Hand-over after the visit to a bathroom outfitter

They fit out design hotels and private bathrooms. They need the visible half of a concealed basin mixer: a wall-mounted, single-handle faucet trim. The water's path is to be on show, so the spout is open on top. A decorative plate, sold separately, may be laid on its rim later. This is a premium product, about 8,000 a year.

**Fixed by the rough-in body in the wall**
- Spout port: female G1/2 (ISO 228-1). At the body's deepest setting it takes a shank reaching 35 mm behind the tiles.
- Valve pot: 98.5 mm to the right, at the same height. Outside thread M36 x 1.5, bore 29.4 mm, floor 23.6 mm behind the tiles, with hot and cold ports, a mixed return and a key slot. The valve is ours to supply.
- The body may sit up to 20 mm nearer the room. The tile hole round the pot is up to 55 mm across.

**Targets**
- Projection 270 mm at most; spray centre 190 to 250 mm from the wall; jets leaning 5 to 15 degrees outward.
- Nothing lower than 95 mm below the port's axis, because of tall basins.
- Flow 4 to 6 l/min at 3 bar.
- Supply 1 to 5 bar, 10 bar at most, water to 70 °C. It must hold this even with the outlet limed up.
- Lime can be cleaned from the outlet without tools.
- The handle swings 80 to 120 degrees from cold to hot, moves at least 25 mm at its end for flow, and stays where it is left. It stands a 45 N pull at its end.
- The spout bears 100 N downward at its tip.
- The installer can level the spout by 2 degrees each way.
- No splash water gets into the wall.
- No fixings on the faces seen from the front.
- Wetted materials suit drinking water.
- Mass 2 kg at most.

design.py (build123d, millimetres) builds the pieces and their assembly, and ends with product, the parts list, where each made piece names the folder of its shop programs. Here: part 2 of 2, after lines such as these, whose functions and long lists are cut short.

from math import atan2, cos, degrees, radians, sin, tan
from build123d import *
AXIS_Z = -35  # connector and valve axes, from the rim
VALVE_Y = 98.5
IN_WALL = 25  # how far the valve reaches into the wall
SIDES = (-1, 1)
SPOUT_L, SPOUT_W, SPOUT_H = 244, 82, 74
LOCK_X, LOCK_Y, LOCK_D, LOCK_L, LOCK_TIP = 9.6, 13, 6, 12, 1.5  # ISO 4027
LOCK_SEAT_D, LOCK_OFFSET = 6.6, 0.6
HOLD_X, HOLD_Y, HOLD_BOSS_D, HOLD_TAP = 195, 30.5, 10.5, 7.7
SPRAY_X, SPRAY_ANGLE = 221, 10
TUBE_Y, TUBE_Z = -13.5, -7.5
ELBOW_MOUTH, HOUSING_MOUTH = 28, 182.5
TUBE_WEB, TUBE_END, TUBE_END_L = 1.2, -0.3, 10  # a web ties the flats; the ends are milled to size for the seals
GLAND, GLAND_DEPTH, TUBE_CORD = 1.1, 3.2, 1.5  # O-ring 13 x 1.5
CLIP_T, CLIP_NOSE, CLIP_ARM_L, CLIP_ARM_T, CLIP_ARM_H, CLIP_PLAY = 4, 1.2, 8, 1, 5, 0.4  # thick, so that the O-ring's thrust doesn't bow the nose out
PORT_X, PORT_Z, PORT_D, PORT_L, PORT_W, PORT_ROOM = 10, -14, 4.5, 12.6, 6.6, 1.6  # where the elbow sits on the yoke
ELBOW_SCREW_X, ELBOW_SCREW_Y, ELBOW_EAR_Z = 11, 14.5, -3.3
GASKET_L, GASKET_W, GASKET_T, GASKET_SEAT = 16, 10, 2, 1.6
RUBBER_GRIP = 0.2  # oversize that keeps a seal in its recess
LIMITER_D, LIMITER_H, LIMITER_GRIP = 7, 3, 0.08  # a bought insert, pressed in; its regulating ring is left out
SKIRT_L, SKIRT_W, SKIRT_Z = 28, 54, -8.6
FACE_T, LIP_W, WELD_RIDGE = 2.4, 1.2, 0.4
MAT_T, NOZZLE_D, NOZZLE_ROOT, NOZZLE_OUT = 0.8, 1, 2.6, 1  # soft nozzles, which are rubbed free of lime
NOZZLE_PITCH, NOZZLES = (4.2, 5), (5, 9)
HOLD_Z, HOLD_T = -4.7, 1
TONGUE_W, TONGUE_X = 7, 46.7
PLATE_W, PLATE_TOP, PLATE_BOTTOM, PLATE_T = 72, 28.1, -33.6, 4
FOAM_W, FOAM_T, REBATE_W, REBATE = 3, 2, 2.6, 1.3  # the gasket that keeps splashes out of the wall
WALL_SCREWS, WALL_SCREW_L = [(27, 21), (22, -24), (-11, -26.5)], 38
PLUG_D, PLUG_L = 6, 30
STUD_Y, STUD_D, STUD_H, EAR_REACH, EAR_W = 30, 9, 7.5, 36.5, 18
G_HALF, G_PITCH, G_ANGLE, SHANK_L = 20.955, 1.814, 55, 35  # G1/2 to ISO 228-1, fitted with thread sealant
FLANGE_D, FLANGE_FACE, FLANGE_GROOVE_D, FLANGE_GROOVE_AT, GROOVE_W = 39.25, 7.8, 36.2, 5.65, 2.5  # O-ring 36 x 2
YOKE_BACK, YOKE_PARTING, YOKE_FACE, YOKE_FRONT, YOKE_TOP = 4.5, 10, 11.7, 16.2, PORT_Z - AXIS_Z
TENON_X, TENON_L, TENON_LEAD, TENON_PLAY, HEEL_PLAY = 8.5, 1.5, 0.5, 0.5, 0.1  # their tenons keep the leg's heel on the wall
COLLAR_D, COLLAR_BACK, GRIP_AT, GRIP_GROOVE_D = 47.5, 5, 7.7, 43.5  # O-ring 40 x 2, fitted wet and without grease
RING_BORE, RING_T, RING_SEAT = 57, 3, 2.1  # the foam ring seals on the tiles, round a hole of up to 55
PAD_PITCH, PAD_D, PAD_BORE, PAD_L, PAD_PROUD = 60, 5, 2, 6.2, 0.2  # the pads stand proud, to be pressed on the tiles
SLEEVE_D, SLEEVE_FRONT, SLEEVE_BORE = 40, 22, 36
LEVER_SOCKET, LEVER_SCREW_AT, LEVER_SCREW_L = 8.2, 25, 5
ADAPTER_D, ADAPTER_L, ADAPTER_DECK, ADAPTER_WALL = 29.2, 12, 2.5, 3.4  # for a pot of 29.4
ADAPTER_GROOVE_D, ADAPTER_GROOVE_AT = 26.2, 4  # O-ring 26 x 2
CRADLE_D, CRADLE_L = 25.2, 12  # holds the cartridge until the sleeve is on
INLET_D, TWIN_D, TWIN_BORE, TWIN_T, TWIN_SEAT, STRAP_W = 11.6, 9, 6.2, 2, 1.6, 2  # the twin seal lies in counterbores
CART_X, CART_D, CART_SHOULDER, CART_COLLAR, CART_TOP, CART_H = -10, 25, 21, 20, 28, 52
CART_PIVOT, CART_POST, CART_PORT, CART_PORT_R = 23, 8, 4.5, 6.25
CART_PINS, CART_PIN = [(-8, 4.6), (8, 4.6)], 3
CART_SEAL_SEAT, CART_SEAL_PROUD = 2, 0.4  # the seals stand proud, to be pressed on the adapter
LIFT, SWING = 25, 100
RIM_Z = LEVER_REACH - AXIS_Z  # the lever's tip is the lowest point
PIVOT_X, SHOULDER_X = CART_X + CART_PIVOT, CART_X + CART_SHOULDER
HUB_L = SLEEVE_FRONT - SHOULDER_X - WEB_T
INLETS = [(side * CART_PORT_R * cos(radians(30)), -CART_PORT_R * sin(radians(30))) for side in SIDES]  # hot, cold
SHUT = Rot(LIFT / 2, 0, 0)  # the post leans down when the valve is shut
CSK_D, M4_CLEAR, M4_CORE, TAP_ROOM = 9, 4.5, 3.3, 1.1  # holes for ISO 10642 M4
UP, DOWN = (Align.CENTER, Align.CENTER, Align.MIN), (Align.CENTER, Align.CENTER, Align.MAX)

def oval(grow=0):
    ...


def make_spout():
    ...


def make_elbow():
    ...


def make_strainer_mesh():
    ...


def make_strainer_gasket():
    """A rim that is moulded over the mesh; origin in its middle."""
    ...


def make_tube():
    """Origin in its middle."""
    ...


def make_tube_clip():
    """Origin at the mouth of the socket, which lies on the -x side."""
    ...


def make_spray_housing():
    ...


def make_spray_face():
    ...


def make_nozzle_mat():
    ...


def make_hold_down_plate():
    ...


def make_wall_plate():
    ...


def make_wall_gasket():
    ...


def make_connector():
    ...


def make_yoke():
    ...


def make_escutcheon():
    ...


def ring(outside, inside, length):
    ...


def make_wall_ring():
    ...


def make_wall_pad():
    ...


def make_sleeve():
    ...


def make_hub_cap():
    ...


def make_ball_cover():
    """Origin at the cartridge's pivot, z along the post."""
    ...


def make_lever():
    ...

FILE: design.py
def make_adapter_moulding():
    """Origin on the face that the cartridge seals on."""
    with BuildPart() as adapter:
        with BuildSketch(Plane.XY.offset(-ADAPTER_GROOVE_AT), mode=Mode.PRIVATE) as rim:
            Circle(ADAPTER_D / 2)
        for length in ADAPTER_GROOVE_AT + CRADLE_L, -3:
            extrude(rim.sketch, amount=length, taper=1)
        Cone(CRADLE_D / 2, CRADLE_D / 2 + 0.11, CRADLE_L, align=UP, mode=Mode.SUBTRACT)
        chamfer(adapter.faces().sort_by(Axis.Z)[-1].inner_wires()[0].edges(), 0.6)
        with BuildSketch(Plane.XY.offset(-ADAPTER_GROOVE_AT - 3)):
            Circle(ADAPTER_D / 2 - 1)
        extrude(amount=ADAPTER_GROOVE_AT + 3 - ADAPTER_L, taper=1)
        with BuildSketch(Plane.XY.offset(-ADAPTER_L)):
            Circle(ADAPTER_D / 2 - ADAPTER_WALL)
        extrude(amount=ADAPTER_L - ADAPTER_DECK, taper=1, mode=Mode.SUBTRACT)
        deck = Plane.XY.offset(-ADAPTER_DECK)
        with Locations(deck), Locations(INLETS):
            Cone(INLET_D / 2, INLET_D / 2 + 0.15, ADAPTER_L + TWIN_SEAT - ADAPTER_DECK, align=DOWN)
        with BuildSketch(deck):
            with Locations(CART_PINS):
                Circle(3.2)
        extrude(amount=-2.8, taper=1)
        with Locations((0, 0, -ADAPTER_L)):
            with Locations(INLETS):
                Cylinder(TWIN_D / 2, TWIN_SEAT, align=DOWN, mode=Mode.SUBTRACT)
            with Locations((0, INLETS[0][1])):
                Box(CART_PORT_R, STRAP_W, TWIN_SEAT, align=DOWN, mode=Mode.SUBTRACT)
            with Locations((0, ADAPTER_D / 2 - 2.6)):  # the key that the pot holds; with the inlets it is the third foot
                Box(7, 1.8, IN_WALL + CART_X - ADAPTER_L, align=DOWN)
        with BuildSketch(Plane.XY.offset(-ADAPTER_L)):
            with PolarLocations(CART_PORT_R, 3, start_angle=90):
                Circle(CART_PORT / 2 + 0.15)
        extrude(amount=ADAPTER_L, taper=0.7, mode=Mode.SUBTRACT)
        with Locations(CART_PINS):
            Hole(CART_PIN / 2 + 0.1, 3.4)
    return adapter.part


def make_adapter():
    with BuildPart() as adapter:
        add(make_adapter_moulding())
        with BuildSketch(Plane.XY.offset(-ADAPTER_GROOVE_AT)):
            Circle(ADAPTER_D)
            Circle(ADAPTER_GROOVE_D / 2, mode=Mode.SUBTRACT)
        extrude(amount=GROOVE_W / 2, both=True, mode=Mode.SUBTRACT)
    return adapter.part


def make_twin_seal():
    """Two beaded rings and a thin strap."""
    with BuildPart() as seal:
        with Locations(INLETS):
            Cylinder((TWIN_D + RUBBER_GRIP) / 2, TWIN_T, align=DOWN)
            Hole(TWIN_BORE / 2)
        fillet(seal.edges().group_by(Axis.Z)[0], 0.6)
        with Locations((0, INLETS[0][1])):
            Box(3, STRAP_W, TWIN_SEAT - 0.2, align=DOWN)
    return seal.part


def make_cartridge_body():
    with BuildPart() as body:
        Cylinder(CART_D / 2, CART_SHOULDER, align=UP)
        Cylinder(CART_COLLAR / 2, CART_TOP, align=UP)
        chamfer(body.edges().group_by(Axis.Z)[-1], 0.6)
        with Locations((0, 0, CART_TOP)):
            Cylinder(CART_COLLAR / 2 - 1.8, 18, mode=Mode.SUBTRACT)
        with PolarLocations(CART_PORT_R, 3, start_angle=90):
            Cylinder(CART_PORT / 2, 8, mode=Mode.SUBTRACT)
            Cylinder(CART_PORT / 2 + 1.5, 2 * CART_SEAL_SEAT, mode=Mode.SUBTRACT)
        with Locations(CART_PINS):
            Cylinder(CART_PIN / 2, CART_PIN, align=DOWN)
    return body.part


def make_cartridge_seal():
    return ring(CART_PORT + 2.9, CART_PORT, CART_SEAL_SEAT + CART_SEAL_PROUD)


def make_cartridge_carrier():
    with BuildPart() as carrier:
        with Locations((0, 0, CART_TOP - 0.3)):
            Cylinder(CART_COLLAR / 2 - 1.9, 8.6, align=DOWN)
            Box(CART_POST + 0.2, 1.25 * CART_POST + 1, 20, mode=Mode.SUBTRACT)
        with Locations(Location((0, 0, CART_PIVOT), (0, 90, 0))):
            Cylinder(1.55, CART_COLLAR - 6, mode=Mode.SUBTRACT)
    return carrier.part


def make_cartridge_post():
    """Origin at the pivot."""
    with BuildPart() as post:
        with Locations((0, 0, -2.5)):
            Box(CART_POST, CART_POST, CART_H - CART_PIVOT + 2.5, align=UP)
        chamfer(post.edges().group_by(Axis.Z)[-1], 0.7)
        Cylinder(1.5, CART_COLLAR - 6.4, rotation=(0, 90, 0))
    return post.part


def make_flow_limiter():
    with BuildPart() as limiter:
        Cylinder((LIMITER_D + LIMITER_GRIP) / 2, LIMITER_H, align=UP)
        Hole(2)
    return limiter.part


def make_o_ring(bore, cord):
    with BuildPart() as o_ring:
        Torus((bore + cord) / 2, cord / 2)
    return o_ring.part


def make_tube_o_ring():
    """An O-ring 13 x 1.5 as it lies on the oval tube."""
    path = oval(TUBE_END + GLAND / 2).outer_wire()
    with BuildPart() as o_ring:
        with BuildSketch(Plane(path @ 0, z_dir=path % 0)):
            Circle(TUBE_CORD / 2)
        sweep(path=path)
    return o_ring.part


def make_socket_screw(d, length, key, head_d=0, head_h=0, sunk=False, tip=0):
    """A set screw, a cap screw or a countersunk screw with a hexagon socket."""
    with BuildPart() as screw:
        Cylinder(d / 2, length, align=DOWN)
        chamfer(screw.edges().sort_by(Axis.Z)[0], (d - tip) / 2 if tip else 0.1 * d)
        if sunk:
            Cone(d / 2, head_d / 2, (head_d - d) / 2, align=DOWN)
        elif head_h:
            Cylinder(head_d / 2, head_h, align=UP)
        with BuildSketch(Plane.XY.offset(head_h)):
            RegularPolygon(key / 2, 6, major_radius=False)
        extrude(amount=-0.45 * d, mode=Mode.SUBTRACT)
    return screw.part


def make_wall_screw():
    with BuildPart() as screw:
        with BuildSketch(Plane.XZ) as half:
            Polygon((0, -WALL_SCREW_L), (0.5, -WALL_SCREW_L), (2.4, 3.8 - WALL_SCREW_L), (2.4, 0), (4.55, 0), (4.55, 4), (0, 4), align=None)
            fillet(half.vertices().sort_by_distance((4.55, 4))[0], 1.8)
        revolve(axis=Axis.Z)
        with Locations((0, 0, 4)), PolarLocations(0, 2, angular_range=180):
            Box(4.6, 1, 2.2, align=DOWN, mode=Mode.SUBTRACT)
    return screw.part


if __name__ == "__main__":
    def tray(x=0, y=0, z=0, turn=0):
        return Location((x, y, RIM_Z + z), turn)

    def wall(x=0, y=0, z=0):
        """Square to the wall, measured from the connector's axis."""
        return Location(Plane((x, y, RIM_Z + AXIS_Z + z), x_dir=(0, 1, 0), z_dir=(1, 0, 0)))

    def valve(x=0):
        return wall(x, VALVE_Y)

    elbow_mouth, housing_mouth = tray(ELBOW_MOUTH, TUBE_Y, TUBE_Z), tray(HOUSING_MOUTH, TUBE_Y, TUBE_Z, 180)
    gland = Location((-(GLAND_DEPTH + CLIP_NOSE) / 2, 0, 0)) * Location(Plane.YZ)
    strainer = tray(PORT_X, TUBE_Y, PORT_Z + GASKET_SEAT / 2)
    spray = tray(SPRAY_X, 0, TUBE_Z + SKIRT_Z) * Rot(0, -SPRAY_ANGLE, 0)
    post = valve(PIVOT_X) * SHUT
    lever_screw = post * Location((0, -CART_POST / 2 - LEVER_SCREW_L, LEVER_SCREW_AT), (90, 0, 0))
    clip, tube_o_ring, pad = make_tube_clip(), make_tube_o_ring(), make_wall_pad()
    plug, wall_washer, wall_screw = ring(PLUG_D, 3.6, PLUG_L), ring(10, 5.3, 1), make_wall_screw()
    yoke_washer, yoke_screw = ring(9, 4.3, 0.8), make_socket_screw(4, 12, 3, 7, 4)
    elbow_screw, hold_screw = (make_socket_screw(4, length, 2.5, CSK_D, sunk=True) for length in (20, 8))

    assembly = Compound(children=[
        tray() * make_spout(),  # Spout-1
        tray(LOCK_X, LOCK_Y, PORT_Z - (LOCK_SEAT_D - LOCK_TIP) / 2 + LOCK_OFFSET + LOCK_L) * make_socket_screw(LOCK_D, LOCK_L, 3, tip=LOCK_TIP),  # Spout set screw-1
        wall() * make_wall_plate(),  # Wall plate-1
        wall(REBATE - FOAM_T) * make_wall_gasket(),  # Wall gasket-1
        *[wall(-PLUG_L, y, z) * plug for y, z in WALL_SCREWS],  # Wall plug
        *[wall(PLATE_T, y, z) * wall_washer for y, z in WALL_SCREWS],  # Wall washer
        *[wall(PLATE_T + 1, y, z) * wall_screw for y, z in WALL_SCREWS],  # Wall screw
        wall() * make_connector(),  # Connector-1
        wall(FLANGE_GROOVE_AT) * make_o_ring(36, 2),  # Connector O-ring-1
        wall() * make_yoke(),  # Yoke-1
        *[wall(YOKE_FACE, side * STUD_Y) * yoke_washer for side in SIDES],  # Yoke washer
        *[wall(YOKE_FACE + 0.8, side * STUD_Y) * yoke_screw for side in SIDES],  # Yoke screw
        strainer * make_strainer_gasket(),  # Strainer gasket-1
        strainer * make_strainer_mesh(),  # Strainer mesh-1
        tray(PORT_X, TUBE_Y, PORT_Z + GASKET_SEAT) * make_flow_limiter(),  # Flow limiter-1
        tray(PORT_X, TUBE_Y, TUBE_Z) * make_elbow(),  # Elbow-1
        *[tray(ELBOW_SCREW_X, TUBE_Y + side * ELBOW_SCREW_Y, ELBOW_EAR_Z) * elbow_screw for side in SIDES],  # Elbow screw
        tray((ELBOW_MOUTH + HOUSING_MOUTH) / 2, TUBE_Y, TUBE_Z) * make_tube(),  # Tube-1
        *[mouth * gland * tube_o_ring for mouth in (elbow_mouth, housing_mouth)],  # Tube O-ring
        *[mouth * clip for mouth in (elbow_mouth, housing_mouth)],  # Tube clip
        tray(SPRAY_X, 0, TUBE_Z) * make_spray_housing(),  # Spray housing-1
        spray * make_spray_face(),  # Spray face-1
        spray * make_nozzle_mat(),  # Nozzle mat-1
        tray(HOLD_X, 0, HOLD_Z) * make_hold_down_plate(),  # Hold-down plate-1
        *[tray(HOLD_X, side * HOLD_Y, HOLD_Z + HOLD_T) * hold_screw for side in SIDES],  # Hold-down screw
        valve(CART_X) * make_adapter(),  # Adapter-1
        valve(CART_X - ADAPTER_GROOVE_AT) * make_o_ring(26, 2),  # Adapter O-ring-1
        valve(CART_X - ADAPTER_L) * make_twin_seal(),  # Twin seal-1
        valve(CART_X) * make_cartridge_body(),  # Cartridge body-1
        *[valve(CART_X - CART_SEAL_PROUD) * port * make_cartridge_seal() for port in PolarLocations(CART_PORT_R, 3, start_angle=90)],  # Cartridge seal
        valve(CART_X) * make_cartridge_carrier(),  # Cartridge carrier-1
        post * make_cartridge_post(),  # Cartridge post-1
        valve() * make_sleeve(),  # Sleeve-1
        valve() * make_escutcheon(),  # Escutcheon-1
        valve(GRIP_AT) * make_o_ring(SLEEVE_D, 2),  # Grip ring-1
        valve(RING_SEAT - RING_T) * make_wall_ring(),  # Wall ring-1
        *[valve(-PAD_PROUD) * spot * pad for spot in GridLocations(PAD_PITCH, PAD_PITCH, 2, 2)],  # Wall pad
        post * make_ball_cover(),  # Ball cover-1
        valve(SLEEVE_FRONT - HUB_L) * make_hub_cap(),  # Hub cap-1
        valve(SLEEVE_FRONT - HUB_L / 2) * make_o_ring(33, 1.5),  # Hub O-ring-1
        valve(PIVOT_X) * make_lever(),  # Lever-1
        lever_screw * make_socket_screw(4, LEVER_SCREW_L, 2),  # Lever set screw-1
    ])

    def made(name, material, finish, **more):
        return {name: {"folder": name.lower().replace(" ", "_").replace("-", "_"), "material": material, "finish": finish, **more}}

    def copies(name, count):
        return [f"{name}-{n + 1}" for n in range(count)]

    def put(names, way, travel=60):
        return {"put": names if isinstance(names, list) else [names], "from": list(way), "travel": travel}

    FRONT, BACK, ABOVE, BELOW = (1, 0, 0), (-1, 0, 0), (0, 0, 1), (0, 0, -1)
    CARTRIDGE = "mixer ceramic cartridge 25 mm, long post 8 square"
    BLACK, RUBBER = "#2b2b2b plastic", "black rubber"
    pivot, along_post = list(post.position), Plane(post).z_dir

    product = {
        "name": "Wall-mounted single-lever basin mixer trim",
        "yearly": 8000,
        "pieces": {
            **made("Spout", "zinc", "chrome"),
            **made("Wall plate", "zinc", "zinc"),
            **made("Wall gasket", "foam", RUBBER),  # closed-cell EPDM, self-adhesive, like the wall ring
            **made("Connector", "brass CW617N", "brass"),
            **made("Yoke", "brass CW617N", "brass"),
            **made("Strainer gasket", "rubber EPDM", RUBBER),
            **made("Elbow", "brass CW617N", "brass"),
            **made("Tube", "PPSU", BLACK),
            **made("Tube clip", "acetal (POM)", BLACK),
            **made("Spray housing", "PPSU", BLACK),
            **made("Spray face", "PPSU", "grey plastic"),
            **made("Nozzle mat", "silicone", "grey rubber"),
            **made("Hold-down plate", "stainless steel 304", "stainless steel"),
            **made("Adapter", "PPS-GF40", BLACK),
            **made("Twin seal", "rubber EPDM", RUBBER),
            **made("Sleeve", "brass CW617N", "chrome"),
            **made("Escutcheon", "zinc", "chrome"),
            **made("Wall ring", "foam", RUBBER),
            **made("Wall pad", "rubber EPDM", RUBBER),
            **made("Ball cover", "ABS", "chrome"),
            **made("Hub cap", "brass CW617N", "chrome"),
            **made("Lever", "zinc", "chrome"),
            # one bought unit; its discs, stops and hot limit are left out
            "Cartridge body": {"bought": CARTRIDGE, "material": "pom", "finish": "white plastic", "grams": 15.4},
            "Cartridge seal": {"bought": CARTRIDGE, "material": "rubber EPDM", "finish": RUBBER, "grams": 0.1},
            "Cartridge carrier": {"bought": CARTRIDGE, "material": "pom", "finish": "grey plastic", "grams": 2},
            "Cartridge post": {"bought": CARTRIDGE, "material": "brass", "finish": "brass", "grams": 14},
            "Flow limiter": {"bought": "flow regulator insert 5 l/min, 7 x 3", "material": "pom", "finish": "yellow plastic", "grams": 0.2},
            "Strainer mesh": {"bought": "woven stainless wire mesh, 0.5 aperture, cut to size", "material": "stainless steel 304", "finish": "stainless steel", "grams": 0.1},
            "Spout set screw": {"bought": "cone-point set screw ISO 4027 M6 x 12, with locking patch", "material": "stainless steel 304", "finish": "stainless steel", "grams": 2,
                                "threads": [{"male": True, "d": LOCK_D, "pitch": 1, "from": [0, 0, 0], "to": [0, 0, (LOCK_D - LOCK_TIP) / 2 - LOCK_L]}]},
            "Wall plug": {"bought": "nylon wall plug 6 x 30", "material": "PA6", "finish": "grey plastic", "grams": 0.7},
            "Tube O-ring": {"bought": "EPDM O-ring 13 x 1.5, fitted oval", "material": "rubber EPDM", "finish": RUBBER, "grams": 0.1},
            **{name: {"bought": size, "material": "rubber EPDM"} for name, size in (
                ("Connector O-ring", "ORING 36x2"), ("Adapter O-ring", "ORING 26x2"), ("Hub O-ring", "ORING 33x1.5"), ("Grip ring", "ORING 40x2"))},
            **{name: {"bought": size, "material": "stainless steel 304", "finish": "stainless steel"} for name, size in (
                ("Lever set screw", "ISO4026 M4x5"), ("Wall screw", "TAPPING 4.8x38"), ("Wall washer", "ISO7089 M5"),
                ("Yoke screw", "ISO4762 M4x12"), ("Yoke washer", "ISO7089 M4"), ("Elbow screw", "ISO10642 M4x20"), ("Hold-down screw", "ISO10642 M4x8"))},
        },
        "bodies": {"frame": ["Spout-1"], "carrier": ["Cartridge carrier-1"], "lever": ["Cartridge post-1", "Ball cover-1", "Lever-1", "Lever set screw-1"]},
        "joins": [
            ["Spray face-1", "Spray housing-1", "weld"],  # ultrasonic, at the skirt and the three posts
            ["Nozzle mat-1", "Spray face-1", "press"],
            ["Strainer gasket-1", "Strainer mesh-1", "overmould"],
            ["Strainer gasket-1", "Elbow-1", "press"],
            ["Flow limiter-1", "Elbow-1", "press"],
            ["Wall gasket-1", "Wall plate-1", "glue"],
            ["Wall ring-1", "Escutcheon-1", "glue"],
            ["Tube clip-1", "Elbow-1", "snap"],
            ["Tube clip-2", "Spray housing-1", "snap"],
            ["Grip ring-1", "Escutcheon-1", "press"],
            ["Grip ring-1", "Sleeve-1", "press"],
            ["Hub O-ring-1", "Sleeve-1", "press"],
            ["Twin seal-1", "Adapter-1", "press"],
            *[[name, "Escutcheon-1", "press"] for name in copies("Wall pad", 4)],
        ],
        "joints": [
            {"name": "temperature", "type": "hinge", "on": "frame", "moves": "carrier", "at": pivot, "axis": [1, 0, 0], "range": [-SWING / 2, SWING / 2], "holds_by": ["Cartridge carrier-1", "Cartridge body-1"]},
            {"name": "flow", "type": "hinge", "on": "carrier", "moves": "lever", "at": pivot, "axis": [0, -1, 0], "range": [0, LIFT], "holds_by": ["Cartridge post-1", "Cartridge carrier-1"]},
        ],
        "order": [
            {"put": copies("Wall plug", 3)},
            {"group": "plate", "steps": [{"put": ["Wall plate-1"]}, put("Wall gasket-1", BACK)]},
            put("@plate", FRONT),
            {"group": "connector", "steps": [{"put": ["Connector-1"]}, put("Connector O-ring-1", FRONT)]},
            put("@connector", FRONT),
            put(copies("Wall washer", 3), FRONT),
            put(copies("Wall screw", 3), FRONT),
            put("Yoke-1", FRONT),
            put(copies("Yoke washer", 2), FRONT),
            put(copies("Yoke screw", 2), FRONT),
            {"put": ["Spout-1"], "path": [[0, 0, -TENON_L - 0.2], [60, 0, 0]]},  # let go below the tenons, it drops behind the plate's hook
            put("Spout set screw-1", ABOVE),
            {"group": "face", "steps": [{"put": ["Spray face-1"]}, put("Nozzle mat-1", Plane(spray).z_dir)]},
            {"group": "spray former", "steps": [{"put": ["Spray housing-1"]}, put("@face", -Plane(spray).z_dir)]},
            {"group": "strainer", "steps": [{"put": ["Strainer mesh-1"]}, put("Strainer gasket-1", BELOW)]},
            {"group": "inlet", "steps": [{"put": ["Elbow-1"]}, put("Flow limiter-1", BELOW), put("@strainer", BELOW)]},
            {"group": "waterway", "steps": [{"put": ["Tube-1"]}, put("Tube clip-1", BACK), put("Tube O-ring-1", BACK), put("@inlet", BACK),
                                            put("Tube clip-2", FRONT), put("Tube O-ring-2", FRONT), put("@spray former", FRONT)]},
            put("@waterway", ABOVE),
            put(copies("Elbow screw", 2), ABOVE),
            {"put": ["Hold-down plate-1"], "turn": {"at": list(tray(HOLD_X + TONGUE_X, 0, HOLD_Z).position), "axis": [0, 1, 0], "angle": 4}, "path": [[-1.1, 0, 0], [0, 0, 30]]},
            put(copies("Hold-down screw", 2), ABOVE),
            {"group": "adapter", "steps": [{"put": ["Adapter-1"]}, put("Adapter O-ring-1", BACK), put("Twin seal-1", BACK)]},
            put("@adapter", FRONT),
            put(["Cartridge body-1", *copies("Cartridge seal", 3), "Cartridge carrier-1", "Cartridge post-1"], FRONT),
            put("Sleeve-1", FRONT, 80),
            {"group": "escutcheon", "steps": [{"put": ["Escutcheon-1"]}, put("Grip ring-1", BACK), put("Wall ring-1", BACK), put(copies("Wall pad", 4), BACK)]},
            put("@escutcheon", FRONT),
            put("Ball cover-1", along_post),
            {"group": "hub", "steps": [{"put": ["Hub cap-1"]}, put("Hub O-ring-1", BACK)]},
            put("@hub", FRONT),
            put("Lever-1", along_post),
            put("Lever set screw-1", Plane(lever_screw).z_dir, 20),
        ],
        "show": [
            {"move": {"flow": LIFT}, "seconds": 1.2},
            {"move": {"temperature": -SWING / 2}, "seconds": 1.2},
            {"move": {"temperature": SWING / 2}, "seconds": 1.6},
            {"move": {"temperature": 0}, "seconds": 1},
            {"move": {"flow": 0}, "seconds": 1},
        ],
        "stands": False,
        "part_of": "concealed basin mixer, whose rough-in body is set in the wall",
        "mounted": [*copies("Wall plug", 3), "Connector-1", "Sleeve-1", "Adapter-1"],  # the wall holds the plugs, the rough-in body the others
        "carries": [{"on": ["Spout-1"], "newtons": 100}],
        "spec": {
            "mates": [["Connector-1", "G1/2"], ["Sleeve-1", "M36x1.5"]],
            "loads": [{"on": "Spout-1", "newtons": 100, "way": [0, 0, -1], "at": list(tray(SPOUT_L - 1).position)}, {"joint": "flow", "newtons": 45},
                      *[{"in": name, "bar": 10} for name in ("Adapter-1", "Connector-1", "Yoke-1", "Elbow-1")],  # the supply's pressure reaches the flow limiter
                      *[{"in": name, "bar": 10} for name in ("Tube-1", "Spray housing-1", "Spray face-1")]],  # and these, if the nozzles are blocked
            "flows": [
                {"of": "water", "bar": 3, "in": list(wall(2 - SHANK_L).position), "out": list((spray * Pos(NOZZLE_PITCH[0], 0, -FACE_T)).position), "bore": NOZZLE_D},
                # the rough-in body's pot parts these two ports, and leads the second to the connector; it is left out
                {"of": "water", "bar": 10, "in": list((valve(CART_X - ADAPTER_L / 2) * Pos(*INLETS[0])).position), "out": list((valve(CART_X) * Pos(0, CART_PORT_R)).position),
                 "open": {"flow": LIFT}, "shut": {"flow": 0}, "bore": 4},
            ],
        },
    }
